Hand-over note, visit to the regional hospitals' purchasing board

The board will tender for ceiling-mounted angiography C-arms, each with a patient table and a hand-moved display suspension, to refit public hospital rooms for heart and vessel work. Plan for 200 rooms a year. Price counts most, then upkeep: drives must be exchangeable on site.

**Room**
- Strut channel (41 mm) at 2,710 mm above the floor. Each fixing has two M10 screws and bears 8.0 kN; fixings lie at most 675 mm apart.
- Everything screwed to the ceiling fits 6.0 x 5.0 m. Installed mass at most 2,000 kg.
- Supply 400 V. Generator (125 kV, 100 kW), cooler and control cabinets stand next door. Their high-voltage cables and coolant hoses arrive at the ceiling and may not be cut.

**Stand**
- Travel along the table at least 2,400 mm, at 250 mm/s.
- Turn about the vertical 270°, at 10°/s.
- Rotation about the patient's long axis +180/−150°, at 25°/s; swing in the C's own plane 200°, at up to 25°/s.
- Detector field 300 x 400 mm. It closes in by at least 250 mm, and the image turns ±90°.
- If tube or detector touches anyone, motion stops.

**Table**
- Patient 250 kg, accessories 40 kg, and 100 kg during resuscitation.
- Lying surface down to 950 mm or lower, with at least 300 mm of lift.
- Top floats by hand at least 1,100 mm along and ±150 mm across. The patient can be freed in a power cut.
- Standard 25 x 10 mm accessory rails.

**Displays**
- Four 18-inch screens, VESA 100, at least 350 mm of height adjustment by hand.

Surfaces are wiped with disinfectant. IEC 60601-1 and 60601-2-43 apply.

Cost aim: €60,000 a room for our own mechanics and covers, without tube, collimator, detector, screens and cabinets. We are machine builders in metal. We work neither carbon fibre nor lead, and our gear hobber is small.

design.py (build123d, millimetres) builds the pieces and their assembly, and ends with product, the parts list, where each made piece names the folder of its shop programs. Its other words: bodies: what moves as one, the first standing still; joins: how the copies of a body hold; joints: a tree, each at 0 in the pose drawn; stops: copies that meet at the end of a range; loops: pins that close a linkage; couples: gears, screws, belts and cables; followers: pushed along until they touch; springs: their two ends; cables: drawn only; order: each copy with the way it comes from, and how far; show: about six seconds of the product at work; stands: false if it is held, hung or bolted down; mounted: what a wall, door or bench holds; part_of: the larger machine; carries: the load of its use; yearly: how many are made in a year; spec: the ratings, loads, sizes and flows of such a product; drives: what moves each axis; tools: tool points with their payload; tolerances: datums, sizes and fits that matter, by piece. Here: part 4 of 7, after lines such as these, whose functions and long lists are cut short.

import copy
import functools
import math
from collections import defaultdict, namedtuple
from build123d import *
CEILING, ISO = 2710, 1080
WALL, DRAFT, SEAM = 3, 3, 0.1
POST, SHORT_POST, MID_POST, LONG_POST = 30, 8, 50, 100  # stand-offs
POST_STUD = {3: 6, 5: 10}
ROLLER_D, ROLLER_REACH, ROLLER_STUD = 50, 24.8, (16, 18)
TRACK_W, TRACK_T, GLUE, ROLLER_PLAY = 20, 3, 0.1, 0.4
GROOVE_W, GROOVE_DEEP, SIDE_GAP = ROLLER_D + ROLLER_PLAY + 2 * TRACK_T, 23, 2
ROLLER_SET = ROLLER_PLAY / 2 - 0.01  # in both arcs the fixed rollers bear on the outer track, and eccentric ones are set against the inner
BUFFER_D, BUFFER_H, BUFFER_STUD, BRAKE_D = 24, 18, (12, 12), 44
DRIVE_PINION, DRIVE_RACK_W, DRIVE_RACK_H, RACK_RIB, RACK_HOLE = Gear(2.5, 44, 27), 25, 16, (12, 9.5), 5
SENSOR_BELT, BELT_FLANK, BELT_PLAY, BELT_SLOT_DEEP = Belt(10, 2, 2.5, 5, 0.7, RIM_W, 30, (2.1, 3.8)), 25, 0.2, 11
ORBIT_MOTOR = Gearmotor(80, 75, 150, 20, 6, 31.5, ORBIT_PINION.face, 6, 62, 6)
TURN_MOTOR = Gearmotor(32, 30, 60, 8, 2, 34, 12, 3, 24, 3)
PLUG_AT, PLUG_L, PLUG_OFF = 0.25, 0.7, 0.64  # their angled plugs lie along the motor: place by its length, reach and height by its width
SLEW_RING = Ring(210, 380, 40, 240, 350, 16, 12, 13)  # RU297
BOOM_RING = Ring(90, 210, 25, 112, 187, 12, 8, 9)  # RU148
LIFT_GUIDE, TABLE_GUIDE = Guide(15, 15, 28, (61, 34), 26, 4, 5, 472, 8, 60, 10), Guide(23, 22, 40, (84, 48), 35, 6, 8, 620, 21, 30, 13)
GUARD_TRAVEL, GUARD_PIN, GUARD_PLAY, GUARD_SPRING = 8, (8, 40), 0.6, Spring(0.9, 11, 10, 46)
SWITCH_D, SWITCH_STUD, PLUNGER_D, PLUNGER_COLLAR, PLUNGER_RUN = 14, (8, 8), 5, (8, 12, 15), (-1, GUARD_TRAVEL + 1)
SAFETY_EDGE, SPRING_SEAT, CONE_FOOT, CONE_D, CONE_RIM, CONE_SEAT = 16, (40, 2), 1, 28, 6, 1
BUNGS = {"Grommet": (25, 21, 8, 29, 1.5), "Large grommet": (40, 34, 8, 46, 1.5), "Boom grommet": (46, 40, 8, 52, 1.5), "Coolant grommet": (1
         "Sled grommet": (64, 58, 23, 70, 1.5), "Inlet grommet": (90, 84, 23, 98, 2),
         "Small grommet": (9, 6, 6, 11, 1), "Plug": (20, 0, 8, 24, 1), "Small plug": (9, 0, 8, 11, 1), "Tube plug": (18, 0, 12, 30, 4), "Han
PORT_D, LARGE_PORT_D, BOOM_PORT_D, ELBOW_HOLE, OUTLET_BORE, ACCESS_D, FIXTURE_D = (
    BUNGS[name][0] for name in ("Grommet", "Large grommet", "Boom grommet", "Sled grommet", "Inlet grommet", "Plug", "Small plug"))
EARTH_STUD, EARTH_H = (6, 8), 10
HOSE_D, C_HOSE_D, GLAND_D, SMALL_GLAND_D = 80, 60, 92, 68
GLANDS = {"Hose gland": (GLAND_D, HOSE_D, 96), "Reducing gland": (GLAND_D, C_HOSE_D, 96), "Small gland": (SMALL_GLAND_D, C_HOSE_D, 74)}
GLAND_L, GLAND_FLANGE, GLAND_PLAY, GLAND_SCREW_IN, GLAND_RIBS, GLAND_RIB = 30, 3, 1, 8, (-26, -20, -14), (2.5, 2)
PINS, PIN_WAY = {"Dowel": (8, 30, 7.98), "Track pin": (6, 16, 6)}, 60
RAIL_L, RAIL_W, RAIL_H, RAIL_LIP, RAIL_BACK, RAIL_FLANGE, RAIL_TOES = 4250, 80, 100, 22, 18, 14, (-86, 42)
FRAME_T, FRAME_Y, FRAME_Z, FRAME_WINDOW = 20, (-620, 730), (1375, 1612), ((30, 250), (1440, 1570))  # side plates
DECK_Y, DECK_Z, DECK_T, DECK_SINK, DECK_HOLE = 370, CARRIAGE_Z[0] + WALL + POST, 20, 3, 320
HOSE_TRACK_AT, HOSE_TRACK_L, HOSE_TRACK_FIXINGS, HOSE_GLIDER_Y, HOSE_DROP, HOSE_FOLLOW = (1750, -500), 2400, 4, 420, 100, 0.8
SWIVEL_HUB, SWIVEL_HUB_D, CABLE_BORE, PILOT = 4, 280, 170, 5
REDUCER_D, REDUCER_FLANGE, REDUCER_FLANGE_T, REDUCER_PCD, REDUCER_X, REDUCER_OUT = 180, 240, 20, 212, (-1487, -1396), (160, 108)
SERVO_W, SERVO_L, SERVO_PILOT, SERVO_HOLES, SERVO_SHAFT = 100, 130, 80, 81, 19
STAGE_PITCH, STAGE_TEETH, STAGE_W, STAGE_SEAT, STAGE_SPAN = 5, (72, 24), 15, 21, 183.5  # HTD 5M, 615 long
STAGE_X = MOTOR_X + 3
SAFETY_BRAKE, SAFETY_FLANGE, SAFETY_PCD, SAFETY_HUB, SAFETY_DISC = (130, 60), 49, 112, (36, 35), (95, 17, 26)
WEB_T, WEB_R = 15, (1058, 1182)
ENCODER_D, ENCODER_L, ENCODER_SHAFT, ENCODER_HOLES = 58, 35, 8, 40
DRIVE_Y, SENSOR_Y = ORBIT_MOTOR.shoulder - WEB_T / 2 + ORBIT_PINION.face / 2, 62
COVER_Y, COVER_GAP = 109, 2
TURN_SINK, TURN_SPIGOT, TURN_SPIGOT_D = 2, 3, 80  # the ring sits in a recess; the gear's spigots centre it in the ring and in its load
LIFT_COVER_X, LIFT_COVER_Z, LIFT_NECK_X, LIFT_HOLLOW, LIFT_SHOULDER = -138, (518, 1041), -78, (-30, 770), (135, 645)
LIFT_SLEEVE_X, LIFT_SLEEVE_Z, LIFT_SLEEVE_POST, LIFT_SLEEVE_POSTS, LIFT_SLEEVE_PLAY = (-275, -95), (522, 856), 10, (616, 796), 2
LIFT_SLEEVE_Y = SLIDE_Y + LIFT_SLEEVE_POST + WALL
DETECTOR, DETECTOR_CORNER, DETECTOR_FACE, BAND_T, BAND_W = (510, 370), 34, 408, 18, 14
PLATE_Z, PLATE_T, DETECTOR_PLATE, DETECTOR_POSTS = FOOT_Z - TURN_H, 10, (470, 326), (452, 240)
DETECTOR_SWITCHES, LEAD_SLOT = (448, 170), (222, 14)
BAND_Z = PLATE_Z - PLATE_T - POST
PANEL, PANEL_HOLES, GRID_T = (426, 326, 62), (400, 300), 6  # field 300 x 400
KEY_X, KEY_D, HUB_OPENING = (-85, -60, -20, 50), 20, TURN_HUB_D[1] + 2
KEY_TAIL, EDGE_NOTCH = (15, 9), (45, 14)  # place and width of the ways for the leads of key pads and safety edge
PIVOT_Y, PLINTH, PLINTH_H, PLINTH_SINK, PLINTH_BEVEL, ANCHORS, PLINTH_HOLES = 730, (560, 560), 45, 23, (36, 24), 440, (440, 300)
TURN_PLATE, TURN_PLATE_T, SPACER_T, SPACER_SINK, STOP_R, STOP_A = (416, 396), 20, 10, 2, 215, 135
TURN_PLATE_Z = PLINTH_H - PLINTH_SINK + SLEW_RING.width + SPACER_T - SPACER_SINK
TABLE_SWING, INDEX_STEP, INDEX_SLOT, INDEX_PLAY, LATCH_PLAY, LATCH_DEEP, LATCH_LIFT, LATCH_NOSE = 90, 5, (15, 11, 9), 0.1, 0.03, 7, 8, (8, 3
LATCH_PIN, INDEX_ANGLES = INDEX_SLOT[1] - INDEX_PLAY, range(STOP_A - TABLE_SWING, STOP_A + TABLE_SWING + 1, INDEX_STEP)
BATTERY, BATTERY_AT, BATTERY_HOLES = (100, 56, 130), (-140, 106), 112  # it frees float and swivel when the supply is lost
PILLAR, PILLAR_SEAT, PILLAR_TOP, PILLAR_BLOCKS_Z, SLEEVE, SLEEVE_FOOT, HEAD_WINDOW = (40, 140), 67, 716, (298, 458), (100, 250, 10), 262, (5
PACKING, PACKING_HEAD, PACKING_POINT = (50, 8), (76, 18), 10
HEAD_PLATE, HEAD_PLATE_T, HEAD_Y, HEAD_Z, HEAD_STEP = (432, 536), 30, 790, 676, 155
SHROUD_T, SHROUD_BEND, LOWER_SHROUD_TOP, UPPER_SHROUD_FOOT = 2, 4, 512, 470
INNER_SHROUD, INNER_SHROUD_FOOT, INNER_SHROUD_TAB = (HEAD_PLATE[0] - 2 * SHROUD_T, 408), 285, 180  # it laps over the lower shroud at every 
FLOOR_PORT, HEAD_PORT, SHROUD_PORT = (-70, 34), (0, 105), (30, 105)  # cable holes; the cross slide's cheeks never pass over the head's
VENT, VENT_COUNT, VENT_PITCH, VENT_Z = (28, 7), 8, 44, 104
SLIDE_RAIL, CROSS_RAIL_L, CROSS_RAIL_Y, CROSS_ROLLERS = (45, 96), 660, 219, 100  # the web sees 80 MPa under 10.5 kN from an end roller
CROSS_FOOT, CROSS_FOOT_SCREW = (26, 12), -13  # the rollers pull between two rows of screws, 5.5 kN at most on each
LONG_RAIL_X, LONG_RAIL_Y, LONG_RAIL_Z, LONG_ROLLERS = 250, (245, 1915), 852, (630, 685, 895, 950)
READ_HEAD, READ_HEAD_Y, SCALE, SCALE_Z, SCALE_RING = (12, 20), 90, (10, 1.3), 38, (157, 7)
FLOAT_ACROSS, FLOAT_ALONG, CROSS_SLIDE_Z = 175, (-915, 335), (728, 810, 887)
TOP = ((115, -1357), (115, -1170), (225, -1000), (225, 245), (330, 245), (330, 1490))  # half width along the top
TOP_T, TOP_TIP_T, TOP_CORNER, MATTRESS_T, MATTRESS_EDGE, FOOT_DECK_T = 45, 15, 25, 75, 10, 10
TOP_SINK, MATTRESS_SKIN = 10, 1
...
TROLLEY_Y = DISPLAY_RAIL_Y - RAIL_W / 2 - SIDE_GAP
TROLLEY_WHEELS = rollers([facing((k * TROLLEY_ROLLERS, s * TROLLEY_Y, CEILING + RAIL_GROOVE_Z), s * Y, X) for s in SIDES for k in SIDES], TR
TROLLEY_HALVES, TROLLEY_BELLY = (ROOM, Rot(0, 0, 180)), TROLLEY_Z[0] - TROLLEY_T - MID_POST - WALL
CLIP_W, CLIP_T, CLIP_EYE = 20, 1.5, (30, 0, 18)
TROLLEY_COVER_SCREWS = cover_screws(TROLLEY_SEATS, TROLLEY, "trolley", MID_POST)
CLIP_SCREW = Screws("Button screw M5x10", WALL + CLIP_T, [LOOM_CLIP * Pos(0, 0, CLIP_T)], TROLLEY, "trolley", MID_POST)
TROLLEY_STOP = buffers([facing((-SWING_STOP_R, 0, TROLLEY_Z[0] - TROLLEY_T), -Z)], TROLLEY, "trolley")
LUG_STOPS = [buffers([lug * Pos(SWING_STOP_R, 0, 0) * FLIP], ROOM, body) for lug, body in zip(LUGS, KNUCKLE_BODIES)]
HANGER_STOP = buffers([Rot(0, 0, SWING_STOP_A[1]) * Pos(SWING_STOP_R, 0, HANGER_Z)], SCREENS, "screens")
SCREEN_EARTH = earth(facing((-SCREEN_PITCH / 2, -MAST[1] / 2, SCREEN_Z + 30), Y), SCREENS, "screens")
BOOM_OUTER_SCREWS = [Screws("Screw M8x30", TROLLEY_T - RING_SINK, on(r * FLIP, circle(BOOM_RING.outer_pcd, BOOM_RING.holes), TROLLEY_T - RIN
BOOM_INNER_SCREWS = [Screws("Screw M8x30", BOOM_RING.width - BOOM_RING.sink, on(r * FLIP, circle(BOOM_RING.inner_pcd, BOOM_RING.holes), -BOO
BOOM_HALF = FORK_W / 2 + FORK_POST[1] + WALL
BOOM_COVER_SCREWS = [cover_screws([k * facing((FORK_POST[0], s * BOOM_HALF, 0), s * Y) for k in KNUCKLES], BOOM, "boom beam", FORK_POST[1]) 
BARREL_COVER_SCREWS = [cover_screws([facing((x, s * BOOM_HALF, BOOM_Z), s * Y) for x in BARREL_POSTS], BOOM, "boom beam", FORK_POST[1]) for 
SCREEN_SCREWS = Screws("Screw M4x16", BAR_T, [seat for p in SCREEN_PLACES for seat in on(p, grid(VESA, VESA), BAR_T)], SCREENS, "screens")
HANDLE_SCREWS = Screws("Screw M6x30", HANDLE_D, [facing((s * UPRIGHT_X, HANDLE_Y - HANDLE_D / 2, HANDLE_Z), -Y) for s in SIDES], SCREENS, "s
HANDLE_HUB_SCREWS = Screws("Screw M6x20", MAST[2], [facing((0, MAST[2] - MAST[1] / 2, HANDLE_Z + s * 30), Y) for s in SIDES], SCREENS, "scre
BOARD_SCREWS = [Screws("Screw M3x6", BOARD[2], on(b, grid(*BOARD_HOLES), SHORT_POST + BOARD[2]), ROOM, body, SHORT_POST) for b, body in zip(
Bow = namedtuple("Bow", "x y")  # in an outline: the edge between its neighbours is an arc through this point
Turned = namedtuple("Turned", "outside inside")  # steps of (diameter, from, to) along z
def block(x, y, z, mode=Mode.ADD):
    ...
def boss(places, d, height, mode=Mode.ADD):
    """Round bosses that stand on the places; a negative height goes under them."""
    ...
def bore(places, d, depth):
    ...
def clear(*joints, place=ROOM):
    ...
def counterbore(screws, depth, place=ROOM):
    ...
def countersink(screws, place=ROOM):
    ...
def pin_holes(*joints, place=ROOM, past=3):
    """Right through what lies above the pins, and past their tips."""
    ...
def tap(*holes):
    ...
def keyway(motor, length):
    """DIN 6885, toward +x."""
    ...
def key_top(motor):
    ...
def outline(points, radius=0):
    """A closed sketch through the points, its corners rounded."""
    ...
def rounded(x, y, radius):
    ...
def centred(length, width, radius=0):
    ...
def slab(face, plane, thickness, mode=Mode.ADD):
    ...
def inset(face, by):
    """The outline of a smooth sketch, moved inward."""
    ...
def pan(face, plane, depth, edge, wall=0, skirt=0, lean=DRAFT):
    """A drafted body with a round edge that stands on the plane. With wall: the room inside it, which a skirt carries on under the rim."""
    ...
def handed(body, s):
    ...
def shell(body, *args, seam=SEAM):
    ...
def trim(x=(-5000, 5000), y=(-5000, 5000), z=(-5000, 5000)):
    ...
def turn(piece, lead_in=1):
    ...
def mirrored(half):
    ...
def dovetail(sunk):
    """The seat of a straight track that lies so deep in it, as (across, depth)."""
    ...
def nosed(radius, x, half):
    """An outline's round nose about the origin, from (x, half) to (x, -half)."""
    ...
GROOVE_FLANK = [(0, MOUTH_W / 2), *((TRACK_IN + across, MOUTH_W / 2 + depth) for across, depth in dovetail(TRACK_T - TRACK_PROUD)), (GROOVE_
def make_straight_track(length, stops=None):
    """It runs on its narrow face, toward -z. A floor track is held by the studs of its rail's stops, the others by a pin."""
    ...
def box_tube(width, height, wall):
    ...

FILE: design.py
def lift_cover_body(s, wall=0, skirt=0):
    """Open toward the lift bracket; its floor closes round the hub, under the turntable's gears."""
    back, (low, top) = LIFT_COVER_X - 50, LIFT_COVER_Z
    profile = outline([(back, low), (LIFT_SHOULDER[0], low), LIFT_SHOULDER, Bow(*LIFT_HOLLOW), (LIFT_NECK_X, top), (back, top)], 24)
    return handed(pan(profile, Plane.XZ, COVER_Y, 14, wall, skirt), s)


def make_lift_cover(k):
    with BuildPart() as cover:
        shell(lift_cover_body, SIDES[k])
        trim(x=(LIFT_COVER_X, 5000))
        bore([Pos(0, 0, LIFT_COVER_Z[0]) * FLIP], HUB_OPENING, 3 * WALL)
        clear(LIFT_COVER_SCREWS[k])
    return cover.part


def make_near_lift_cover():
    return make_lift_cover(0)


def make_far_lift_cover():
    return make_lift_cover(1)


def lift_sleeve_body(s, wall=0, skirt=0):
    """It runs on past its top and its front, where it is trimmed open."""
    profile = rounded(*((low, high + 40) for low, high in (LIFT_SLEEVE_X, LIFT_SLEEVE_Z)), 16)
    return handed(pan(profile, Plane.XZ, LIFT_SLEEVE_Y, 8, wall, skirt), s)


def make_lift_sleeve(k):
    with BuildPart() as sleeve:
        shell(lift_sleeve_body, SIDES[k])
        trim(x=(-5000, LIFT_SLEEVE_X[1]), z=(0, LIFT_SLEEVE_Z[1]))
        clear(LIFT_SLEEVE_SCREWS[k])
    return sleeve.part


def make_near_lift_sleeve():
    return make_lift_sleeve(0)


def make_far_lift_sleeve():
    return make_lift_sleeve(1)


def make_detector_plate():
    with BuildPart() as plate:
        slab(centred(*DETECTOR_PLATE, 24), Plane.XY.offset(PLATE_Z - PLATE_T), PLATE_T)
        with BuildSketch(Plane.XY.offset(PLATE_Z)):
            Circle(TURN_SPIGOT_D / 2)
            SlotOverall(*LEAD_SLOT, align=(Align.MIN, Align.CENTER))
        extrude(amount=-PLATE_T, mode=Mode.SUBTRACT)
        bore(on(ROOM, grid(*DETECTOR_POSTS), PLATE_Z), GUARD_PIN[0] + GUARD_PLAY, PLATE_T)
        tap(TURN_LOAD_SCREWS[1].taps(), PANEL_SCREWS.taps(), GUARD_FLOAT.switches.taps())
    return plate.part


BACK_DRAFT = 6
KEY_PADS = [Rot(0, 0, turn_by) * Pos(0, -DETECTOR[k] / 2, BAND_Z) * Rot(90 - BACK_DRAFT, 0, 0) * Pos(0, 18, GLUE) for turn_by, k in ((0, 1), (90, 0), (180, 1))]
KEY_TAILS = [pad * Pos(KEY_TAIL[0], 0) for pad in KEY_PADS]


def detector_back_body(wall=0, skirt=0):
    return pan(centred(*DETECTOR, DETECTOR_CORNER), Plane.XY.offset(BAND_Z), PLATE_Z + WALL - BAND_Z, 10, wall, skirt, BACK_DRAFT)


def make_detector_back():
    with BuildPart() as back:
        shell(detector_back_body)
        bore([Pos(0, 0, PLATE_Z + WALL)], HUB_OPENING, WALL + 1)
        bore(KEY_TAILS, KEY_TAIL[1], WALL + 1)
        clear(GUARD_SCREWS)
    return back.part


def detector_guard_body(wall=0, skirt=0):
    return pan(centred(*DETECTOR, DETECTOR_CORNER), Plane(origin=(0, 0, BAND_Z - BAND_T), x_dir=X, z_dir=-Z), BAND_Z - BAND_T - DETECTOR_FACE, 12, wall, skirt, 14)


def make_detector_guard():
    with BuildPart() as guard:
        shell(detector_guard_body)
    return guard.part


def make_guard_frame():
    """It carries the guard and the safety edge."""
    y, width = EDGE_NOTCH
    with BuildPart() as frame:
        slab(centred(*DETECTOR, DETECTOR_CORNER) - centred(PANEL[0] + 10, DETECTOR[1] - 2 * BAND_W, 10), Plane.XY.offset(BAND_Z - BAND_T), BAND_T)
        with BuildSketch(Plane.XY.offset(BAND_Z)):
            with Locations((DETECTOR[0] / 2, y)):
                SlotCenterToCenter(1.5 * width, width)
        extrude(amount=-BAND_T, mode=Mode.SUBTRACT)
        tap(GUARD_FLOAT.pins.taps())
    return frame.part


# ------------------------------------------------------------------ table
def plinth_body():
    with BuildPart() as body:
        with BuildSketch():
            RectangleRounded(*PLINTH, 50)
        extrude(amount=PLINTH_H - PLINTH_BEVEL[1], taper=2)
        extrude(body.faces().sort_by(Axis.Z)[-1], amount=PLINTH_BEVEL[1], taper=math.degrees(math.atan2(*PLINTH_BEVEL)))
    return body.part

def make_plinth():
    with BuildPart() as plinth:
        add(plinth_body())
        bore([Pos(0, 0, PLINTH_H)], DECK_HOLE, PLINTH_H)
        bore([Pos(0, 0, PLINTH_H)], SLEW_RING.od + WIDE_FIT, PLINTH_SINK)
        bore(on(ROOM, grid(ANCHORS, ANCHORS), PLINTH_H), CLEARANCE[12], PLINTH_H)  # for the building's M12 floor anchors
        bore(on(ROOM, grid(*PLINTH_HOLES), PLINTH_H), CLEARANCE[8], PLINTH_H)  # for the transport frame
        with BuildSketch(Plane.XY.offset(PLINTH_H)):  # for the latch
            with Locations(*[Rot(0, 0, a) * Pos(STOP_R, 0) for a in INDEX_ANGLES]):
                SlotOverall(*INDEX_SLOT[:2])
        extrude(amount=-INDEX_SLOT[2], mode=Mode.SUBTRACT)
        tap(TABLE_RING_SCREWS.taps(TABLE), PLINTH_STOPS.taps(TABLE))
    return plinth.part


SPACER_BORE = SLEW_RING.bore - 8
SPACER_BLANK = Turned([(SLEW_RING.bore - FIT, -PILOT, 0), (SWIVEL_HUB_D, 0, SPACER_T)], [(SPACER_BORE, -PILOT, SPACER_T)])


def make_ring_spacer():
    """Its spigot and its rim centre the turn plate on the ring."""
    with BuildPart() as spacer:
        turn(SPACER_BLANK, 0.5)
        bore(on(ROOM, circle(SLEW_RING.inner_pcd, SLEW_RING.holes), SPACER_T), CLEARANCE[SLEW_RING.screw], SPACER_T)
    return spacer.part


SPACER_SEAT = (SPACER_BORE - 2, SWIVEL_HUB_D + WIDE_FIT)


def make_turn_plate():
    top = TABLE.inverse() * TURN_PLATE_TOP
    with BuildPart() as plate:
        slab(centred(*TURN_PLATE, 10), Plane.XY.offset(TURN_PLATE_Z), TURN_PLATE_T)
        with BuildSketch(Plane.XY.offset(TURN_PLATE_Z)):
            Circle(SPACER_SEAT[1] / 2)
            Circle(SPACER_SEAT[0] / 2, mode=Mode.SUBTRACT)
        extrude(amount=SPACER_SINK, mode=Mode.SUBTRACT)
        bore([top * Pos(*FLOOR_PORT)], LARGE_PORT_D, TURN_PLATE_T)
        tap(*(s.taps(TABLE) for s in (TURN_PLATE_SCREWS, TABLE_LATCH, TABLE_EARTH, COLUMN_FOOT_SCREWS, LOWER_SHROUD_SCREWS, SWIVEL_SENSOR, BOARD_SCREWS[1], BATTERY_SCREWS)))
    return plate.part


def make_pillar():
    with BuildPart() as pillar:
        slab(centred(*PILLAR), Plane.XY.offset(PILLAR_TOP), TURN_PLATE_Z + TURN_PLATE_T - PILLAR_TOP)
        for s in SIDES:  # a seat with a shoulder for each rail
            block((-TABLE_GUIDE.width / 2, PILLAR[0]), (s * PILLAR_SEAT, s * PILLAR[1]), (0, PILLAR_TOP), Mode.SUBTRACT)
        tap(PILLAR_SCREWS.taps(TABLE))
    return pillar.part


def make_sleeve():
    with BuildPart() as sleeve:
        slab(box_tube(*SLEEVE), Plane.XY.offset(SLEEVE_FOOT), HEAD_Z - SLEEVE_FOOT)
        clear(SLEEVE_SCREWS, place=TABLE)
    return sleeve.part


def make_sleeve_packing():
    """Chosen by thickness to suit the sleeve's bore. It hangs by its head on the head plate, which lines up its holes."""
    foot, neck = SLEEVE_FOOT, HEAD_Z + HEAD_PLATE_T
    half = [(foot, PACKING[0] / 2 - PACKING_POINT), (foot + PACKING_POINT, PACKING[0] / 2), (neck, PACKING[0] / 2), (neck, PACKING_HEAD[0] / 2), (neck + PACKING_HEAD[1], PACKING_HEAD[0] / 2)]
    with BuildPart() as packing:
        slab(outline([(x, z) for z, x in mirrored(half)]), side(PACKING[1] / 2), PACKING[1])
        clear(SLEEVE_SCREWS, place=PACKINGS[0])
    return packing.part


def make_head_plate():
    """Its sides step in for the tabs of the inner shroud."""
    place, narrow, (wide, end) = Pos(0, HEAD_Y, 0), INNER_SHROUD[0] / 2, (size / 2 for size in HEAD_PLATE)
    half = [(-end, narrow - 8), (8 - end, narrow), (HEAD_STEP, narrow), (HEAD_STEP + 10, wide), (end - 8, wide), (end, wide - 8)]
    with BuildPart() as plate:
        slab(outline([(x, y) for y, x in mirrored(half)]), Plane.XY.offset(HEAD_Z), HEAD_PLATE_T)
        slab(Pos(0, PIVOT_Y - HEAD_Y) * centred(*HEAD_WINDOW, 3), Plane.XY.offset(HEAD_Z), HEAD_PLATE_T, Mode.SUBTRACT)
        bore([Pos(*HEAD_PORT, HEAD_Z + HEAD_PLATE_T)], LARGE_PORT_D, HEAD_PLATE_T)
        clear(COLUMN_HEAD_SCREWS, CROSS_SCREWS, place=place)
        tap(CROSS_FOOT_SCREWS.taps(place), Taps(5, [place.inverse() * seat for seat in UPPER_SHROUD_SCREWS.seats], UPPER_SHROUD_SCREWS.grip + UPPER_SHROUD_SCREWS.depth))
    return plate.part


def make_shroud(plate, z, screws, places, ports=(), tab=0, vents=()):
    """Half a shroud: a U that stands round the edge of a plate. With tab, only so much of each leg rises beside the head plate."""
    half, depth = plate[0] / 2, plate[1] / 2 + SHROUD_T
    with BuildPart() as shroud:
        section = centred(2 * (half + SHROUD_T), 2 * (depth + SHROUD_T), SHROUD_BEND + SHROUD_T) - centred(2 * half, 2 * depth, SHROUD_BEND)
        slab(section, Plane.XY.offset(z[0]), z[1] - z[0])
        trim(y=(0.5, 5000))
        if tab:
            block((-plate[0], plate[0]), (tab, plate[1]), (HEAD_Z - 1, z[1]), Mode.SUBTRACT)
        for place in places:
            clear(screws, place=place)
        for port in ports:
            bore([facing((half + SHROUD_T, *port), X)], PORT_D, SHROUD_T)
        if vents:
            with BuildSketch(side(depth + SHROUD_T)):
                with Locations(*vents):
                    SlotOverall(*VENT)
            extrude(amount=SHROUD_T, mode=Mode.SUBTRACT)
    return shroud.part


LOWER_SHROUD_Z, UPPER_SHROUD_Z = (TURN_PLATE_Z, LOWER_SHROUD_TOP), (UPPER_SHROUD_FOOT, HEAD_Z + HEAD_PLATE_T - 1)
VENTS = [((k - (VENT_COUNT - 1) / 2) * VENT_PITCH, VENT_Z) for k in range(VENT_COUNT)]


def make_lower_shroud():
    return make_shroud(TURN_PLATE, LOWER_SHROUD_Z, LOWER_SHROUD_SCREWS, LOWER_SHROUDS, [SHROUD_PORT], vents=VENTS)


def make_inner_shroud():
    return make_shroud(INNER_SHROUD, (INNER_SHROUD_FOOT, UPPER_SHROUD_Z[1]), UPPER_SHROUD_SCREWS, LOWER_SHROUDS, tab=INNER_SHROUD_TAB)


def make_upper_shroud():
    return make_shroud(HEAD_PLATE, UPPER_SHROUD_Z, UPPER_SHROUD_SCREWS, UPPER_SHROUDS)


SLIDE_GROOVE = [*((GROOVE_DEEP + depth, across) for across, depth in dovetail(TRACK_T)[2:]), *GROOVE_FLANK[::-1]]
SLIDE_SECTION = mirrored([*SLIDE_GROOVE, (0, SLIDE_RAIL[1] / 2), (SLIDE_RAIL[0] - 3, SLIDE_RAIL[1] / 2), (SLIDE_RAIL[0], SLIDE_RAIL[1] / 2 - 3)])
CROSS_SECTION = [*SLIDE_SECTION[:-len(SLIDE_GROOVE) - 1], *((-i * CROSS_FOOT[0], j * CROSS_FOOT[1] - SLIDE_RAIL[1] / 2) for i, j in ((1, 0), (1, 1), (0, 1))), *SLIDE_SECTION[-len(SLIDE_GROOVE):]]
SLIDE_FLOOR = Pos(GROOVE_DEEP + TRACK_T / 2, 0) * Rot(0, 90, 0)  # a push of 200 N at the head puts 1100 MPa on this track, half of what it bears


def make_cross_rail():
    with BuildPart() as rail:
        slab(outline(CROSS_SECTION), side(CROSS_RAIL_L / 2), CROSS_RAIL_L)
        clear(CROSS_FOOT_SCREWS, place=CROSS_RAILS[0])
        pin_holes(CROSS_PINS[0], place=CROSS_RAILS[0])
        tap(CROSS_SCREWS.taps(CROSS_RAILS[0]), CROSS_STOPS.taps(CROSS_RAILS[0]))
    return rail.part


def make_long_rail():
    with BuildPart() as rail:
        slab(outline(SLIDE_SECTION), side(LONG_RAIL_L / 2), LONG_RAIL_L)
        tap(*(s.taps(LONG_RAILS[0])._replace(depth=depth) for s, depth in ((TABLETOP_SCREWS, TABLETOP_SCREWS.depth), (FOOT_DECK_SCREWS, TABLETOP_SCREWS.depth), (SIDE_RAIL_BOLTS, SLIDE_RAIL[0] - GROOVE_DEEP))))
        tap(LONG_STOPS.taps(LONG_RAILS[0]))
        pin_holes(LONG_PINS[0], place=LONG_RAILS[0])
    return rail.part


def make_cross_track():
    return make_straight_track(CROSS_RAIL_L)


def make_long_track():
    return make_straight_track(LONG_RAIL_L)


def make_cross_floor_track():
    return make_straight_track(CROSS_RAIL_L, CROSS_STOP_Y)


def make_long_floor_track():
    return make_straight_track(LONG_RAIL_L, LONG_STOP_Y)


SLIDE_HALF = (LONG_RAIL_X - SIDE_GAP - FRAME_T, CROSS_RAIL_Y - SIDE_GAP)


def make_slide_end():
    with BuildPart() as plate:
        slab(rounded((-SLIDE_HALF[0], SLIDE_HALF[0]), CROSS_SLIDE_Z[:2], 0), side(HEAD_Y - SLIDE_HALF[1] + FRAME_T), FRAME_T)
        tap(CROSS_WHEELS.taps(), FLOAT_BRAKES.taps(), FLOAT_SENSORS.taps())
    return plate.part


def make_slide_cheek():
    with BuildPart() as plate:
        slab(rounded((HEAD_Y - SLIDE_HALF[1], HEAD_Y + SLIDE_HALF[1]), CROSS_SLIDE_Z[::2], 4), Plane.YZ.offset(SLIDE_HALF[0]), FRAME_T)
        tap(LONG_WHEELS.taps(), FLOAT_BRAKES.taps(), FLOAT_SENSORS.taps())
    return plate.part


def top_outline():
    return outline([*TOP, *((-x, y) for x, y in TOP[::-1])], TOP_CORNER)


def make_tabletop():
    """Lengthwise carbon skins of 2 on a foam core, with bonded inserts: about 1.3 mm aluminium equivalent, and 18 of sag at the tip under 250 kg."""
    with BuildPart() as top:
        slab(top_outline(), Plane.XY.offset(TOP_Z), TOP_T)
        slab(outline([(TOP[3][1], TOP_Z), (TOP[0][1], TOP_Z + TOP_T - TOP_TIP_T), (TOP[0][1], TOP_Z)]), Plane.YZ.offset(-400), 800, Mode.SUBTRACT)
        clear(TABLETOP_SCREWS)
        counterbore(TABLETOP_SCREWS, TOP_SINK)
    return top.part


MATTRESS_Z = TOP_Z + TOP_T + MATTRESS_SKIN


def mattress_body(skin=0, skirt=0):
    with BuildPart() as body:
        slab(inset(top_outline(), skin), Plane.XY.offset(MATTRESS_Z - skirt), MATTRESS_T - MATTRESS_SKIN - skin + skirt)
        fillet(body.faces().sort_by(Axis.Z)[-1].edges(), MATTRESS_EDGE + MATTRESS_SKIN - skin)
    return body.part


def make_mattress():
    return mattress_body(MATTRESS_SKIN)


def make_mattress_cover():
    """Polyurethane-coated cloth that can be wiped, sealed to the base all round."""
    with BuildPart() as cover:
        add(mattress_body())
        add(mattress_body(MATTRESS_SKIN, 2), mode=Mode.SUBTRACT)
    return cover.part


def make_mattress_base():
    """Rubber, so that the mattress doesn't slip on the top."""
    with BuildPart() as base:
        slab(top_outline(), Plane.XY.offset(TOP_Z + TOP_T), MATTRESS_SKIN)
    return base.part


def make_foot_deck():
    with BuildPart() as deck:
        slab(rounded((-TOP[-1][0], TOP[-1][0]), (TOP[-1][1] + 4, LONG_RAIL_Y[1]), TOP_CORNER), Plane.XY.offset(TOP_Z), FOOT_DECK_T)
        clear(FOOT_DECK_SCREWS)
        tap(TOUCH_SCREWS.taps())
    return deck.part


def make_accessory_rail():
    with BuildPart() as rail:
        Box(SIDE_RAIL[0], SIDE_RAIL[2], SIDE_RAIL[1])
        countersink(SIDE_RAIL_BOLTS, SIDE_RAILS[0])
    return rail.part


# ------------------------------------------------------------------ display suspension
def make_trolley_side():
    with BuildPart() as plate:
        slab(rounded((-TROLLEY_L / 2, TROLLEY_L / 2), TROLLEY_Z, 4), side(FRAME_T - TROLLEY_Y), FRAME_T)
        tap(TROLLEY_WHEELS.taps())
    return plate.part


def make_trolley_deck():
    with BuildPart() as deck:
        slab(centred(TROLLEY_L + 20, 2 * TROLLEY_Y + 20, 10), Plane.XY.offset(TROLLEY_Z[0] - TROLLEY_T), TROLLEY_T)
        bore([Pos(0, 0, TROLLEY_Z[0])], RING_RELIEF[0], TROLLEY_T)
        bore([Pos(0, 0, TROLLEY_Z[0] - TROLLEY_T) * FLIP], BOOM_RING.od + WIDE_FIT, RING_SINK)
        clear(BOOM_OUTER_SCREWS[0], place=TROLLEY)
        tap(TROLLEY_COVER_SCREWS.taps(), CLIP_SCREW.taps(), TROLLEY_STOP.taps())
    return deck.part


def trolley_cover_body(wall=0, skirt=0):
    """Half the tray; it runs on past the seam."""
    rim, (length, width) = CEILING - RAIL_H - RACK_RIB[1] - 3.5, TROLLEY_COVER
    return pan(rounded((-length / 2, length / 2), (-120, width / 2), 50), Plane(origin=(0, 0, rim), x_dir=X, z_dir=-Z), rim - TROLLEY_BELLY, 25, wall, skirt, 8)


def make_trolley_cover():
    with BuildPart() as cover:
        shell(trolley_cover_body)
        trim(y=(-5000, -0.5))
        bore([Pos(0, 0, TROLLEY_BELLY + WALL)], STEM_OPENING, WALL + 1)
        clear(TROLLEY_COVER_SCREWS, CLIP_SCREW)
    return cover.part


STEM_BLANK = Turned([(BOOM_RING.bore - FIT, -PILOT, 0), (STEM_FLANGE[0], 0, STEM_FLANGE[1]), (STEM_D, STEM_FLANGE[1], STEM_L)], [(STEM_BORE, -PILOT, STEM_L)])


def make_boom_stem():
    with BuildPart() as stem:
        turn(STEM_BLANK)
        tap(BOOM_INNER_SCREWS[0].taps(STEMS[0])._replace(depth=STEM_FLANGE[1] + 1))
    return stem.part


def make_knuckle_cap():
    with BuildPart() as cap:
        slab(centred(KNUCKLE_CAP, KNUCKLE_CAP, 6), Plane.XY.offset(KNUCKLE_H), KNUCKLE_T)
        bore([Pos(0, 0, STEM_Z)], BOOM_PORT_D, KNUCKLE_T)
    return cap.part


def make_knuckle_cheek():
    """It serves both ends of the boom, so it has the link's hole both ways up."""
    with BuildPart() as cheek:
        slab(Pos(0, -STRUT_DROP) * Rot(0, 0, 90) * outline(nosed(KNUCKLE_NOSE, STRUT_DROP + KNUCKLE_H, KNUCKLE_W / 2)), side(KNUCKLE_T / 2), KNUCKLE_T)
        bore([facing((0, KNUCKLE_T / 2, z), Y) for z in (LINK_RISE, 0, -LINK_RISE, -STRUT_DROP)], PIVOT_D, KNUCKLE_T)
    return cheek.part


def make_boom_fork():
    with BuildPart() as fork:
        slab(outline([*nosed(FORK_NOSE, FORK_X[0], FORK_H / 2), *((FORK_X[1], s * FORK_H / 2) for s in SIDES)]), side(FORK_T / 2), FORK_T)
        bore([facing((0, FORK_T / 2, 0), Y)], BUSH_D, FORK_T)
        tap(BOOM_COVER_SCREWS[0].taps(FORKS[0]), BARREL_COVER_SCREWS[0].taps(FORKS[0]))
    return fork.part


def make_boom_tube():
    with BuildPart() as tube:
        slab(box_tube(*BOOM_BOX), Plane(origin=(FORK_X[0], 0, BOOM_Z), x_dir=Y, z_dir=X), BOOM_L - 2 * FORK_X[0])
        bore([pivot(STRUT_X, 0, -BOOM_BOX[0] / 2)], PIVOT_D, BOOM_BOX[0])
    return tube.part


def make_level_link():
    """It keeps the screens upright as the beam tilts."""
    width, height = LINK_BAR
    with BuildPart() as link:
        with Locations((BOOM_L / 2, 0, BOOM_Z + LINK_RISE)):
            Box(BOOM_L + 2 * BUSH_D, width, height)
        bore([pivot(x, LINK_RISE, -width / 2) for x in (0, BOOM_L)], BUSH_D, width)
    return link.part


def boom_cover_body(s, wall=0, skirt=0):
    """Beam, a barrel at each end, and a neck that is trimmed open, in which each stem has room to swing."""
    with BuildSketch() as profile:
        with Locations((BOOM_L / 2, BOOM_Z)):
            Rectangle(BOOM_L, BOOM_DEPTH)
            with GridLocations(BOOM_L, 0, 2, 1):
                Circle(BOOM_BARREL / 2)
        fillet(profile.vertices().filter_by(lambda v: abs(abs(v.Y - BOOM_Z) - BOOM_DEPTH / 2) < 0.1), 30)
    with BuildPart() as body:
        add(pan(profile.face(), Plane.XZ, BOOM_HALF, BOOM_EDGE, wall, skirt))
        for x, up in ((0, 1), (BOOM_L, -1)):
            add(pan(rounded(sorted(x + up * edge for edge in BOOM_NECK), sorted((BOOM_Z, BOOM_Z + up * (BOOM_NECK_L + 70))), 56), Plane.XZ, BOOM_NECK_Y, 48, wall, skirt))
    return handed(body.part, s)


def make_boom_cover(k, x, screws):
    with BuildPart() as cover:
        shell(boom_cover_body, SIDES[k])
        trim(x=x, z=(BOOM_Z - BOOM_NECK_L, BOOM_Z + BOOM_NECK_L))
        clear(screws[k])
    return cover.part


def make_near_boom_cover():
    return make_boom_cover(0, (BOOM_SEAM + 1, 5000), BOOM_COVER_SCREWS)


def make_far_boom_cover():
    return make_boom_cover(1, (BOOM_SEAM + 1, 5000), BOOM_COVER_SCREWS)


def make_near_barrel_cover():
    return make_boom_cover(0, (-5000, BOOM_SEAM - 1), BARREL_COVER_SCREWS)


def make_far_barrel_cover():
    return make_boom_cover(1, (-5000, BOOM_SEAM - 1), BARREL_COVER_SCREWS)


def make_stop_lug():
    with BuildPart() as lug:
        with BuildSketch():
            SlotCenterPoint((SWING_STOP_R / 2, 0), (SWING_STOP_R, 0), LUG_W)
            Circle(STEM_FLANGE[0] / 2, mode=Mode.SUBTRACT)
        extrude(amount=TROLLEY_T)
        tap(LUG_STOPS[0].taps(LUGS[0]))
    return lug.part


def make_hanger_plate():
    """Round, with an ear for the stop; it is relieved under the inner ring."""
    radius, ear, top = BOOM_RING.od / 2 + 4, LUG_W / 2, Pos(0, 0, HANGER_Z)
    lean = math.degrees(math.acos((radius - ear) / SWING_STOP_R))
    flank = lambda s: [(radius * cos(lean), s * radius * sin(lean)), (SWING_STOP_R + ear * cos(lean), s * ear * sin(lean))][::-s]
    with BuildPart() as plate:
        slab(Rot(0, 0, SWING_STOP_A[1]) * outline([*flank(-1), Bow(SWING_STOP_R + ear, 0), *flank(1), Bow(-radius, 0)]), Plane(top), -TROLLEY_T)
        bore([top], MAST[1] - 2 * MAST[2] - 1, TROLLEY_T)
        bore([top], BOOM_RING.od + WIDE_FIT, RING_SINK)
        bore([top], *RING_RELIEF)
        clear(BOOM_OUTER_SCREWS[1], place=SCREENS)
        tap(HANGER_STOP.taps())
    return plate.part


def make_screen_mast():
    with BuildPart() as mast:
        slab(box_tube(*MAST), Plane.XY.offset(MAST_FOOT), HANGER_Z - TROLLEY_T - MAST_FOOT)
        bore([MAST_PORT], BOOM_PORT_D, MAST[2] + 1)
        clear(HANDLE_HUB_SCREWS)
        boss(HANDLE_HUB_SCREWS.seats, 13, MAST[1], Mode.SUBTRACT)
    return mast.part


def make_screen_bar():
    with BuildPart() as bar:
        slab(rounded((-UPRIGHT_X - 25, UPRIGHT_X + 25), (SCREEN_Z - BAR_H / 2, SCREEN_Z + BAR_H / 2), 10), side(-MAST[1] / 2), BAR_T)
        clear(SCREEN_SCREWS)
        tap(SCREEN_EARTH.taps())
    return bar.part


def make_top_screen_bar():
    with BuildPart() as bar:
        slab(rounded((-MAST[0] / 2 - 10, TOP_SCREEN[0] + BAR_H / 2), (TOP_SCREEN[1] - BAR_H / 2, TOP_SCREEN[1] + BAR_H / 2), 10), side(-MAST[1] / 2 - TOP_SCREEN_OFF), BAR_T)
        clear(SCREEN_SCREWS)
    return bar.part


def round_tube(d, plane, length):
    with BuildSketch() as section:
        Circle(d / 2)
        Circle(d / 2 - TUBE_WALL, mode=Mode.SUBTRACT)
    slab(section.face(), plane, length)


def make_screen_stub():
    with BuildPart() as tube:
        round_tube(UPRIGHT_D, Plane.XY, TOP_SCREEN_OFF)
    return tube.part

def make_upright():
    with BuildPart() as tube:
        round_tube(UPRIGHT_D, Plane.XY.offset(UPRIGHT_Z[0]), UPRIGHT_Z[1] - UPRIGHT_Z[0])
        tap(HANDLE_SCREWS.taps(UPRIGHTS[0]), Taps(LAMP_STUD[0], [Pos(0, 0, UPRIGHT_Z[1])], LAMP_STUD[1] + 6))
        bore([LAMP_PORT], BUNGS["Small grommet"][0], UPRIGHT_D / 2)
    return tube.part


def make_handle_rail():
    with BuildPart() as tube:
        round_tube(HANDLE_D, Plane(origin=(-HANDLE_END, HANDLE_Y, HANDLE_Z), z_dir=X), 2 * HANDLE_END)
        clear(HANDLE_SCREWS)
    return tube.part


HANDLE_HUB_BLANK = Turned([(HANDLE_HUB[0], 0, HANDLE_HUB[1])], [(0, 0, HANDLE_HUB[1])])
HANDLE_HUB_PLACE = facing((0, -MAST[1] / 2, HANDLE_Z), -Y, X)


def make_handle_hub():
    with BuildPart() as hub:
        turn(HANDLE_HUB_BLANK, 8)
        bore([facing((HANDLE_HUB[0] / 2, 0, -MAST[1] / 2 - HANDLE_Y), X)], HANDLE_D + 0.5, HANDLE_HUB[0] + 1)
        tap(HANDLE_HUB_SCREWS.taps(HANDLE_HUB_PLACE))
    return hub.part


def make_interface_board():
    with BuildPart() as board:
        with BuildSketch():
            Rectangle(*BOARD[:2])
            with GridLocations(*BOARD_HOLES, 2, 2):
                Circle(1.6, mode=Mode.SUBTRACT)
        extrude(amount=BOARD[2])
    return board.part


# ------------------------------------------------------------------ bought parts
def hex_socket(z, key, depth):
    with BuildSketch() as socket:
        RegularPolygon(key / 2, 6, major_radius=False)
    slab(socket.face(), Plane.XY.offset(z - depth), depth, Mode.SUBTRACT)


def make_screw(d, length, lift=0):
    head, height, key = CAP_HEAD[d]
    with BuildPart() as screw:
        boss([Pos(0, 0, lift)], head, height)
        boss([Pos(0, 0, lift)], d, -length - lift)
        ends = screw.edges().filter_by(GeomType.CIRCLE).sort_by(Axis.Z)
        chamfer([ends[0], ends[-1]], d / 12)
        hex_socket(lift + height, key, 0.55 * height)
    return screw.part


def make_button_screw(d, length):
    head, height, key = BUTTON_HEAD[d]
    with BuildPart() as screw:
        revolve(Plane.XZ.location * outline([(0, -length), (d / 2 - 0.5, -length), (d / 2, 0.5 - length), (d / 2, 0), (head / 2, 0), (head / 2, 0.15 * height), Bow(0.38 * head, 0.7 * height), (0.22 * head, height), (0, height)]), Axis.Z)
        hex_socket(height, key, 0.6 * height)
    return screw.part


def make_countersunk_screw(d, length):
    head, height, key = SUNK_HEAD[d]
    with BuildPart() as screw:
        revolve(Plane.XZ.location * outline([(0, -length), (0.4 * d, -length), (d / 2, 0.1 * d - length), (d / 2, -height), (head / 2, 0), (0, 0)]), Axis.Z)
        hex_socket(0, key, 0.6 * height)
    return screw.part


def make_washer_screw(d, length):
    """A cap screw with a large captive washer."""
    with BuildPart() as screw:
        add(make_screw(d, length, WASHER[d][1]))
        boss([ROOM], *WASHER[d])
    return screw.part


def post_taps(d, length):
    return Taps(d, [Pos(0, 0, length)], min(10, length - 2))


def make_post(d, length):
    """A male-female hexagon stand-off."""
    with BuildPart() as post:
        with BuildSketch():
            RegularPolygon({3: 5.5, 5: 8}[d] / 2, 6, major_radius=False)
        extrude(amount=length)
        boss([ROOM], d, -POST_STUD[d])
        tap(post_taps(d, length))
    return post.part


def make_track_roller():
    """A combined bearing: the wheel bears on the tracks, the small roller in its face on the groove's floor."""
    with BuildPart() as roller:
        turn(Turned([(ROLLER_STUD[0], -ROLLER_STUD[1], 0), (30, 0, 5), (ROLLER_D, 5, 22.5)], [(0, -ROLLER_STUD[1], 22.5)]))
        boss([facing((0, -5, ROLLER_REACH - 9), Y)], 18, 10)
    return roller.part


def make_eccentric_roller():
    """Its eccentric is turned and locked through the stud; drawn as set."""
    with BuildPart() as roller:
        turn(Turned([(ROLLER_STUD[0], -ROLLER_STUD[1], 0), (30, 0, 6)], [(0, -ROLLER_STUD[1], 6)]))
        boss([Pos(0, -2 * ROLLER_SET, 5)], ROLLER_D, 17.5)
        chamfer(roller.edges().filter_by(GeomType.CIRCLE).group_by(SortBy.RADIUS)[-1], 1)
        hex_socket(8 - ROLLER_STUD[1], 8, 8)
    return roller.part


def make_guide_pin(d, length):
    """A round male-female stand-off."""
    with BuildPart() as pin:
        turn(Turned([(5, -POST_STUD[5], 0), (d, 0, length)], [(0, -POST_STUD[5], length)]), 0.3)
        tap(post_taps(5, length))
    return pin.part


def make_guard_spring(fitted=POST):
    with BuildPart() as spring:
        boss([ROOM], GUARD_SPRING.outer, fitted)
        Hole(GUARD_SPRING.outer / 2 - GUARD_SPRING.wire)
    return spring.part


def make_hood_spring():
    return make_guard_spring(HOOD_FLOAT.fitted)


def make_spring_seat():
    """The hood's bar slides on it."""
    return make_tube_part([(SPRING_SEAT[0], 0, SPRING_SEAT[1])], GUARD_PIN[0] + 0.4)


def make_safety_edge():
    """A hollow rubber profile with two chains of break contacts; drawn solid."""
    with BuildPart() as edge:
        slab(centred(*(size + 2 * SAFETY_EDGE for size in DETECTOR), DETECTOR_CORNER + SAFETY_EDGE), Plane.XY.offset(BAND_Z - BAND_T), BAND_T)
        fillet(edge.edges().filter_by(Plane.XY), 0.4 * BAND_T)
        slab(centred(*DETECTOR, DETECTOR_CORNER), Plane.XY.offset(BAND_Z - BAND_T), BAND_T, Mode.SUBTRACT)
    return edge.part


def make_guard_switch():
    """Its steel case is the guard's stop."""
    (d, length), (collar, low, high), top = SWITCH_STUD, PLUNGER_COLLAR, POST - GUARD_TRAVEL
    low, high = low - PLUNGER_RUN[1], high - PLUNGER_RUN[0]
    with BuildPart() as case:
        turn(Turned([(d, -length, 0), (SWITCH_D, 0, top)], [(0, -length, low), (collar + 0.1, low, high), (PLUNGER_D + 0.1, high, top)]), 0.3)
    return case.part


def make_switch_plunger():
    with BuildPart() as plunger:
        turn(Turned([PLUNGER_COLLAR, (PLUNGER_D, PLUNGER_COLLAR[2], POST)], [(0, PLUNGER_COLLAR[1], POST)]), 0.3)
    return plunger.part


def make_read_head():
    with BuildPart() as head:
        with BuildSketch():
            RegularPolygon(8.5, 6, major_radius=False)
        extrude(amount=4)
        boss([Pos(0, 0, -READ_HEAD[1])], READ_HEAD[0], READ_HEAD[1] + 10)
    return head.part


def make_scale(run, z):
    """Magnetic tape on the lip of a slide rail, a little longer than the run of its read head."""
    with BuildPart() as tape:
        block((-SCALE[1] - GLUE, -GLUE), (run[0] - 25, run[1] + 25), (z - SCALE[0] / 2, z + SCALE[0] / 2))
    return tape.part


def make_cross_scale():
    return make_scale((-FLOAT_ACROSS, FLOAT_ACROSS), SCALE_Z)


def make_long_scale():
    return make_scale([HEAD_Y + READ_HEAD_Y - sum(LONG_RAIL_Y) / 2 - y for y in FLOAT_ALONG[::-1]], -SCALE_Z)


def make_tube_part(outside, inside, lead_in=0.3):
    """A bush, sleeve or ring."""
    with BuildPart() as part:
        turn(Turned(outside, [(inside, outside[0][1], outside[-1][2])]), lead_in)
    return part.part


def make_swivel_scale():
    radius, height = SCALE_RING
    return make_tube_part([(2 * radius + SCALE[0], GLUE, height)], 2 * radius - SCALE[0])


def make_fork_bush():
    return make_tube_part([(BUSH_D + FIT, -FORK_T, 0), (BUSH_FLANGE, 0, (BOOM_BOX[0] - KNUCKLE_W) / 2 - BOOM_END_PLAY)], PIVOT_D + FIT)


def make_link_bush():
    return make_tube_part([(BUSH_D + FIT, 0, LINK_BAR[0])], PIVOT_D + FIT)


def make_link_spacer():
    return make_tube_part([(22, 0, (KNUCKLE_W - LINK_BAR[0]) / 2 - KNUCKLE_T - BOOM_END_PLAY)], PIVOT_D + PIVOT_PLAY)


def make_pivot_bolt(length):
    """ISO 7379."""
    (d, end), shoulder = PIVOT_END, length + PIVOT_PLAY
    with BuildPart() as bolt:
        turn(Turned([(d, -shoulder - end, -shoulder), (PIVOT_D - FIT / 2, -shoulder, 0), (24, 0, 11)], [(0, -shoulder - end, 11)]), 0.5)
        hex_socket(11, 8, 6)
    return bolt.part


def make_nut(d):
    flats, height = NUT[d]
    with BuildPart() as nut:
        with BuildSketch():
            RegularPolygon(flats / 2, 6, major_radius=False)
            Circle(d / 2, mode=Mode.SUBTRACT)
        extrude(amount=height)
    return nut.part


def strut_eye(z, width):
    boss([facing((-width / 2, 0, z), X)], STRUT_EYE, width)
    bore([facing((width / 2, 0, z), X)], PIVOT_D + FIT, width)


def make_gas_spring_tube():
    """The piston's two ends of stroke are the boom's stops, also if the gas is lost."""
    (d, mouth), (piston, low, high), end = STRUT_TUBE, STRUT_PISTON, strut_length(0)
    low, high = low - STRUT_RUN[1], high - STRUT_RUN[0]
    with BuildPart() as tube:
        turn(Turned([(d, mouth, end - 10)], [(STRUT_ROD + 0.1, mouth, low), (piston + 0.1, low, high), (0, high, end - 10)]), 0.5)
        strut_eye(end, 2 * STRUT_Y - 1)
    return tube.part


def make_gas_spring_rod():
    piston, low, high = STRUT_PISTON
    with BuildPart() as rod:
        turn(Turned([(STRUT_ROD, 9, low), STRUT_PISTON], [(0, 9, high)]), 0.5)
        strut_eye(0, STRUT_ROD + 1)
    return rod.part


def make_festoon_track(length, screws):
    width, height, wall = FESTOON_TRACK
    half = [(0, width / 2), (-height, width / 2), (-height, FESTOON_SLOT / 2), (wall - height, FESTOON_SLOT / 2), (wall - height, width / 2 - wall), (-wall, width / 2 - wall)]
    with BuildPart() as track:
        slab(outline([(y, z) for z, y in mirrored(half)]), Plane.YZ.offset(-length / 2), length)
        clear(screws)
    return track.part


def track_shoe(play, drop):
    width, height, wall = FESTOON_TRACK
    slab(centred(50, width - 2 * (wall + play), 5), Plane.XY.offset(wall - height + play), 16)
    slab(centred(50, width - 2 * wall, 5), Plane.XY.offset(-height - play), -4)
    slab(centred(24, FESTOON_SLOT - 2), Plane.XY.offset(-drop), drop - height + 2 * wall)


def make_hose_glider():
    """A shoe in the track, and a clamp for the hose; the clamp's swivel isn't drawn."""
    with BuildPart() as glider:
        track_shoe(0.1, HOSE_DROP)
        boss([facing((0, -25, -HOSE_DROP), Y)], HOSE_D + 16, 50)
        bore([facing((0, 25, -HOSE_DROP), Y)], HOSE_D, 50)
    return glider.part


def make_track_stop():
    with BuildPart() as stop:
        track_shoe(0, FESTOON_TRACK[1] + 10)
    return stop.part


def make_festoon_glider(play=0.1):
    """A shoe in the track, and a clamp for the loom."""
    with BuildPart() as glider:
        track_shoe(play, FESTOON_DROP)
        boss([facing((-12, 0, -FESTOON_DROP), X)], LOOM_D + 10, 24)
        bore([facing((12, 0, -FESTOON_DROP), X)], LOOM_D + 1, 24)
    return glider.part


def make_festoon_clamp():
    return make_festoon_glider(0)


def make_loom_clip():
    with BuildPart() as clip:
        block((-CLIP_W / 2, CLIP_EYE[0]), (-CLIP_W / 2, CLIP_W / 2), (0, CLIP_T))
        boss([Pos(CLIP_EYE) * facing((0, -CLIP_W / 2, 0), Y)], 2 * CLIP_EYE[2] - 0.2, CLIP_W)
        bore([Pos(CLIP_EYE) * facing((0, CLIP_W / 2, 0), Y)], LOOM_D + 0.5, CLIP_W)
        bore([Pos(0, 0, CLIP_T)], CLEARANCE[5], CLIP_T)
    return clip.part


def make_safety_brake():
    (d, length), (disc, low, high), back = SAFETY_BRAKE, SAFETY_DISC, STAGE_X - SAFETY.position.X
    low, high = low - back - 0.1, high - back + 0.1
    with BuildPart() as case:
        turn(Turned([(d, 0, SAFETY_FLANGE), (disc, SAFETY_FLANGE, length)], [(SAFETY_HUB[0] + 1, 0, low), (disc + 1, low, high), (SAFETY_HUB[0] + 1, high, length)]))
        clear(SAFETY_SCREWS, place=SAFETY)
    return case.part


def make_brake_rotor():
    (d, length), (_, low, high) = SAFETY_HUB, SAFETY_DISC
    with BuildPart() as rotor:
        turn(Turned([(d, 0, low), SAFETY_DISC, (d, high, length)], [(SERVO_SHAFT, 0, length)]), 0.5)
        keyway(INPUT_END, length)
    return rotor.part


def make_table_brake():
    """Its springs press the pad on the groove's floor."""
    reach = SIDE_GAP + GROOVE_DEEP
    with BuildPart() as brake:
        turn(Turned([(ROLLER_STUD[0], -ROLLER_STUD[1], 0), (BRAKE_D, 0, 21), (36, 21, reach)], [(0, -ROLLER_STUD[1], reach)]))
    return brake.part


LATCH_L = TURN_PLATE_Z - PLINTH_H - 1
LATCH_COLLAR = (16, LATCH_L - 10, LATCH_L - 4)


def make_latch_case():
    d, top, foot = LATCH_COLLAR
    with BuildPart() as case:
        turn(Turned([(ROLLER_STUD[0], -ROLLER_STUD[1], 0), (BRAKE_D, 0, LATCH_L)], [(0, -ROLLER_STUD[1], top - LATCH_LIFT), (d + LATCH_PLAY, top - LATCH_LIFT, foot), (LATCH_PIN + LATCH_PLAY, foot, LATCH_L)]), 0.5)
    return case.part


def make_latch_pin():
    tip, (nose, taper) = LATCH_L + 1 + LATCH_DEEP, LATCH_NOSE
    with BuildPart() as pin:
        turn(Turned([LATCH_COLLAR, (LATCH_PIN, LATCH_COLLAR[2], tip - taper), (nose, tip - 0.3, tip)], [(0, LATCH_COLLAR[1], tip)]), 0.2)
    return pin.part


def make_release_battery():
    length, width, height = BATTERY
    with BuildPart() as battery:
        slab(centred(BATTERY_HOLES + 12, width, 4), Plane.XY, WALL)
        slab(centred(length, width, 4), Plane.XY, height)
        clear(BATTERY_SCREWS, place=BATTERY_PLACE)
    return battery.part


def make_buffer(height=BUFFER_H):
    with BuildPart() as buffer:
        turn(Turned([(BUFFER_STUD[0], -BUFFER_STUD[1], 0), (BUFFER_D, 0, height)], [(0, -BUFFER_STUD[1], height)]))
    return buffer.part


def make_bung(name):
    """Its rib snaps behind a thin wall, or is squeezed in a thick one."""
    hole, inside, length, flange, thickness = BUNGS[name]
    rib = (1 - length, 2.5 - length)
    with BuildPart() as bung:
        turn(Turned([(hole + 0.4, -length, rib[0]), (hole + 1.2, *rib), (hole + 0.4, rib[1], 0), (flange, 0, thickness)], [(inside, -length, thickness)]), 0.2)
    return bung.part


def make_gland(name):
    """Its two halves are drawn as one."""
    (seat, hose, flange), (width, depth) = GLANDS[name], GLAND_RIB
    edges = [-GLAND_L, *(z + s * width / 2 for z in GLAND_RIBS for s in SIDES), GLAND_FLANGE]
    with BuildPart() as gland:
        turn(Turned([(seat - GLAND_PLAY, -GLAND_L, 0), (flange, 0, GLAND_FLANGE)], [(hose - 2 * depth * (k % 2), *ends) for k, ends in enumerate(zip(edges, edges[1:]))]), 0.5)
        tap(gland_taps(name))
    return gland.part


def make_mast_plug():
    width, depth, wall = MAST
    with BuildPart() as plug:
        slab(centred(width, depth, 2 * wall), Plane.XY, -4)
        slab(centred(width - 2 * wall + 0.8, depth - 2 * wall + 0.8, wall + 0.4), Plane.XY, 10)
    return plug.part


def make_earth_terminal():
    """Stud, serrated washer, cable lug and nut."""
    d, length = EARTH_STUD
    with BuildPart() as terminal:
        with BuildSketch():
            RegularPolygon(5, 6, major_radius=False)
        extrude(amount=EARTH_H - 3)
        boss([ROOM], 14, 2)
        boss([Pos(0, 0, EARTH_H)], d, -EARTH_H - length)
    return terminal.part


def make_spring_pin(d, length):
    """ISO 8752, as fitted."""
    with BuildPart() as pin:
        turn(Turned([(d + 0.04, -length, 0)], [(0.6 * d, -length, 0)]), d / 25)
        block((0, d), (-0.5, 0.5), (-length, 0), Mode.SUBTRACT)
    return pin.part


def make_dowel():
    """ISO 8735; the thread in its end is for the puller."""
    d, length, _ = PINS["Dowel"]
    with BuildPart() as pin:
        turn(Turned([(d + 0.01, -length, 0)], [(0, -length, -12), (4.2, -12, 0)]), 0.5)
    return pin.part


def make_rail_spacer():
    with BuildPart() as sleeve:
        turn(Turned([(RAIL_SPACER_D, 0, SIDE_RAIL_OFF)], [(8.4, 0, SIDE_RAIL_OFF)]), 0.5)
    return sleeve.part


def ring_taps(ring, pcd, start=0):
    return Taps(ring.screw, on(ROOM, circle(pcd, ring.holes, start), ring.width), ring.width)


def make_ring(ring, outer, sunk=0, tapped=False, start=0):
    """One ring of a crossed-roller bearing; its rollers are drawn as a ridge on the inner one. sunk: counterbored from above (1) or below (-1)."""
    pitch, ridge, middle = (ring.bore + ring.od) / 4, ring.width * 0.28, ring.width / 2
    edge, race = (ring.od / 2, pitch + 0.25) if outer else (ring.bore / 2, pitch - 0.25)
    lead = -1 if outer else 1
    pcd = ring.outer_pcd if outer else ring.inner_pcd
    with BuildPart() as part:
        vee = [(race, middle - ridge), (race + ridge + 0.2 * (not outer), middle), (race, middle + ridge)]
        revolve(Plane.XZ.location * outline([(edge, 1), (edge + lead, 0), (race, 0), *vee, (race, ring.width), (edge + lead, ring.width), (edge, ring.width - 1)]), Axis.Z)
        bore(ring_taps(ring, pcd, start).seats, ring.screw if tapped else CLEARANCE[ring.screw], ring.width)
        if sunk:
            bore(on(Pos(0, 0, ring.width) if sunk > 0 else FLIP, circle(pcd, ring.holes, start)), CAP_HEAD[ring.screw][0] + 1, ring.sink)
    return part.part


def gearbox_taps(motor):
    return Taps(motor.screw, on(ROOM, grid(motor.square, motor.square)), 2.5 * motor.screw)


SOCKETS_AT = (0.46, 0.72)


def servo_body(plane, width, length):
    """Stator housing, brake and encoder cap along the plane's normal."""
    with BuildSketch() as square:
        Rectangle(width, width)
        chamfer(square.vertices(), width / 9)
    slab(square.face(), plane, 0.58 * length)
    boss([plane.location], 0.96 * width, 0.84 * length)
    boss([plane.location], 0.8 * width, length)


def motor_socket(motor, k):
    """The knee of the angled plug for power and brake (0) or the encoder (1)."""
    return where(Pos(motor.box / 2, 0, -motor.box / 2) * Rot(motor.roll, 0, 0), PLUG_AT * motor.length, SIDES[k] * motor.motor / 5, -PLUG_OFF * motor.motor)


def make_gearmotor_case(motor):
    with BuildPart() as case:
        Box(motor.box, motor.box, motor.box, align=DOWN)
        chamfer(case.edges().filter_by(Axis.Z), motor.box / 20)
        boss([ROOM], 0.6 * motor.box, 2)
        servo_body(Plane(origin=(motor.box / 2, 0, -motor.box / 2), x_dir=Y, z_dir=X), motor.motor, motor.length)
        knees, plug = [motor_socket(motor, k) for k in (0, 1)], motor.motor / 4
        with Locations(*knees):
            Box(1.2 * plug, 1.2 * plug, 1.2 * plug)
        boss([facing(knee, X) for knee in knees], plug, PLUG_L * motor.motor)
        bore([Pos(0, 0, 2)], 1.25 * motor.shaft + 0.1, 0.75 * motor.box + 2.1)
        tap(gearbox_taps(motor))
    return case.part


def shaft_end(motor):
    return Taps(motor.end, [Pos(0, 0, motor.shoulder + motor.seat - 0.5)], 3 * motor.end + 3)


def keyed_end(motor):
    """The seat of a pulley or pinion with its parallel key and tapped centre."""
    boss([Pos(0, 0, motor.shoulder)], motor.shaft - FIT / 2, motor.seat - 0.5)
    block((0, key_top(motor)), (-motor.key / 2, motor.key / 2), (motor.shoulder + 1, motor.shoulder + motor.seat - 2))
    tap(shaft_end(motor))


def make_gearmotor_shaft(motor):
    with BuildPart() as shaft:
        boss([Pos(0, 0, motor.shoulder)], 1.25 * motor.shaft, -motor.shoulder - 0.75 * motor.box)
        keyed_end(motor)
    return shaft.part


def make_belt_pulley(belt, motor):
    """A gap lies over the keyway."""
    tip = belt.teeth * belt.pitch / math.tau - belt.cord - BELT_PLAY
    tooth = [(s * belt.cog[k] / 2, tip - k * belt.tooth) for s, k in ((-1, 1), (-1, 0), (1, 0), (1, 1))]
    angles = [(360 * (n + 0.5) / belt.teeth + math.degrees(along / r), r) for n in range(belt.teeth) for along, r in tooth]
    with BuildPart() as pulley:
        slab(outline([(r * cos(a), r * sin(a)) for a, r in angles]), Plane.XY, belt.width)
        Hole(motor.shaft / 2, belt.width)
        keyway(motor, belt.width)
    return pulley.part


ENCODER_END = TURN_MOTOR._replace(shaft=ENCODER_SHAFT, shoulder=SENSOR_Y - (SENSOR_BELT.width + WEB_T) / 2, seat=SENSOR_BELT.width)
INPUT_END = ORBIT_MOTOR._replace(shaft=SERVO_SHAFT, shoulder=0, seat=STAGE_SEAT)
REDUCER_END = INPUT_END._replace(seat=STAGE_SEAT + SAFETY_HUB[1])


def make_encoder_case():
    with BuildPart() as case:
        turn(Turned([(ENCODER_D, 0, ENCODER_L)], [(0, 0, 12), (12.1, 12, ENCODER_L)]), 0.5)
        tap(ENCODER_SCREWS.taps(ENCODER))
    return case.part


def make_encoder_shaft():
    with BuildPart() as shaft:
        boss([Pos(0, 0, 12.1)], 12, ENCODER_END.shoulder - 12.1)
        keyed_end(ENCODER_END)
    return shaft.part


REDUCER_Z = [x - REDUCER.position.X for x in REDUCER_X]


def make_reducer_case():
    with BuildPart() as case:
        turn(Turned([(REDUCER_D - FIT, REDUCER_Z[0], 0), (REDUCER_FLANGE, 0, REDUCER_FLANGE_T), (REDUCER_D, REDUCER_FLANGE_T, REDUCER_Z[1] - 6)],
                    [(28.1, REDUCER_Z[0], REDUCER_Z[0] + 20), (REDUCER_OUT[0] + 0.1, REDUCER_Z[0] + 20, REDUCER_Z[1] - 6)]))
        clear(REDUCER_SCREWS, place=REDUCER)
        tap(MOTOR_PLATE_SCREWS.taps(REDUCER))
    return case.part
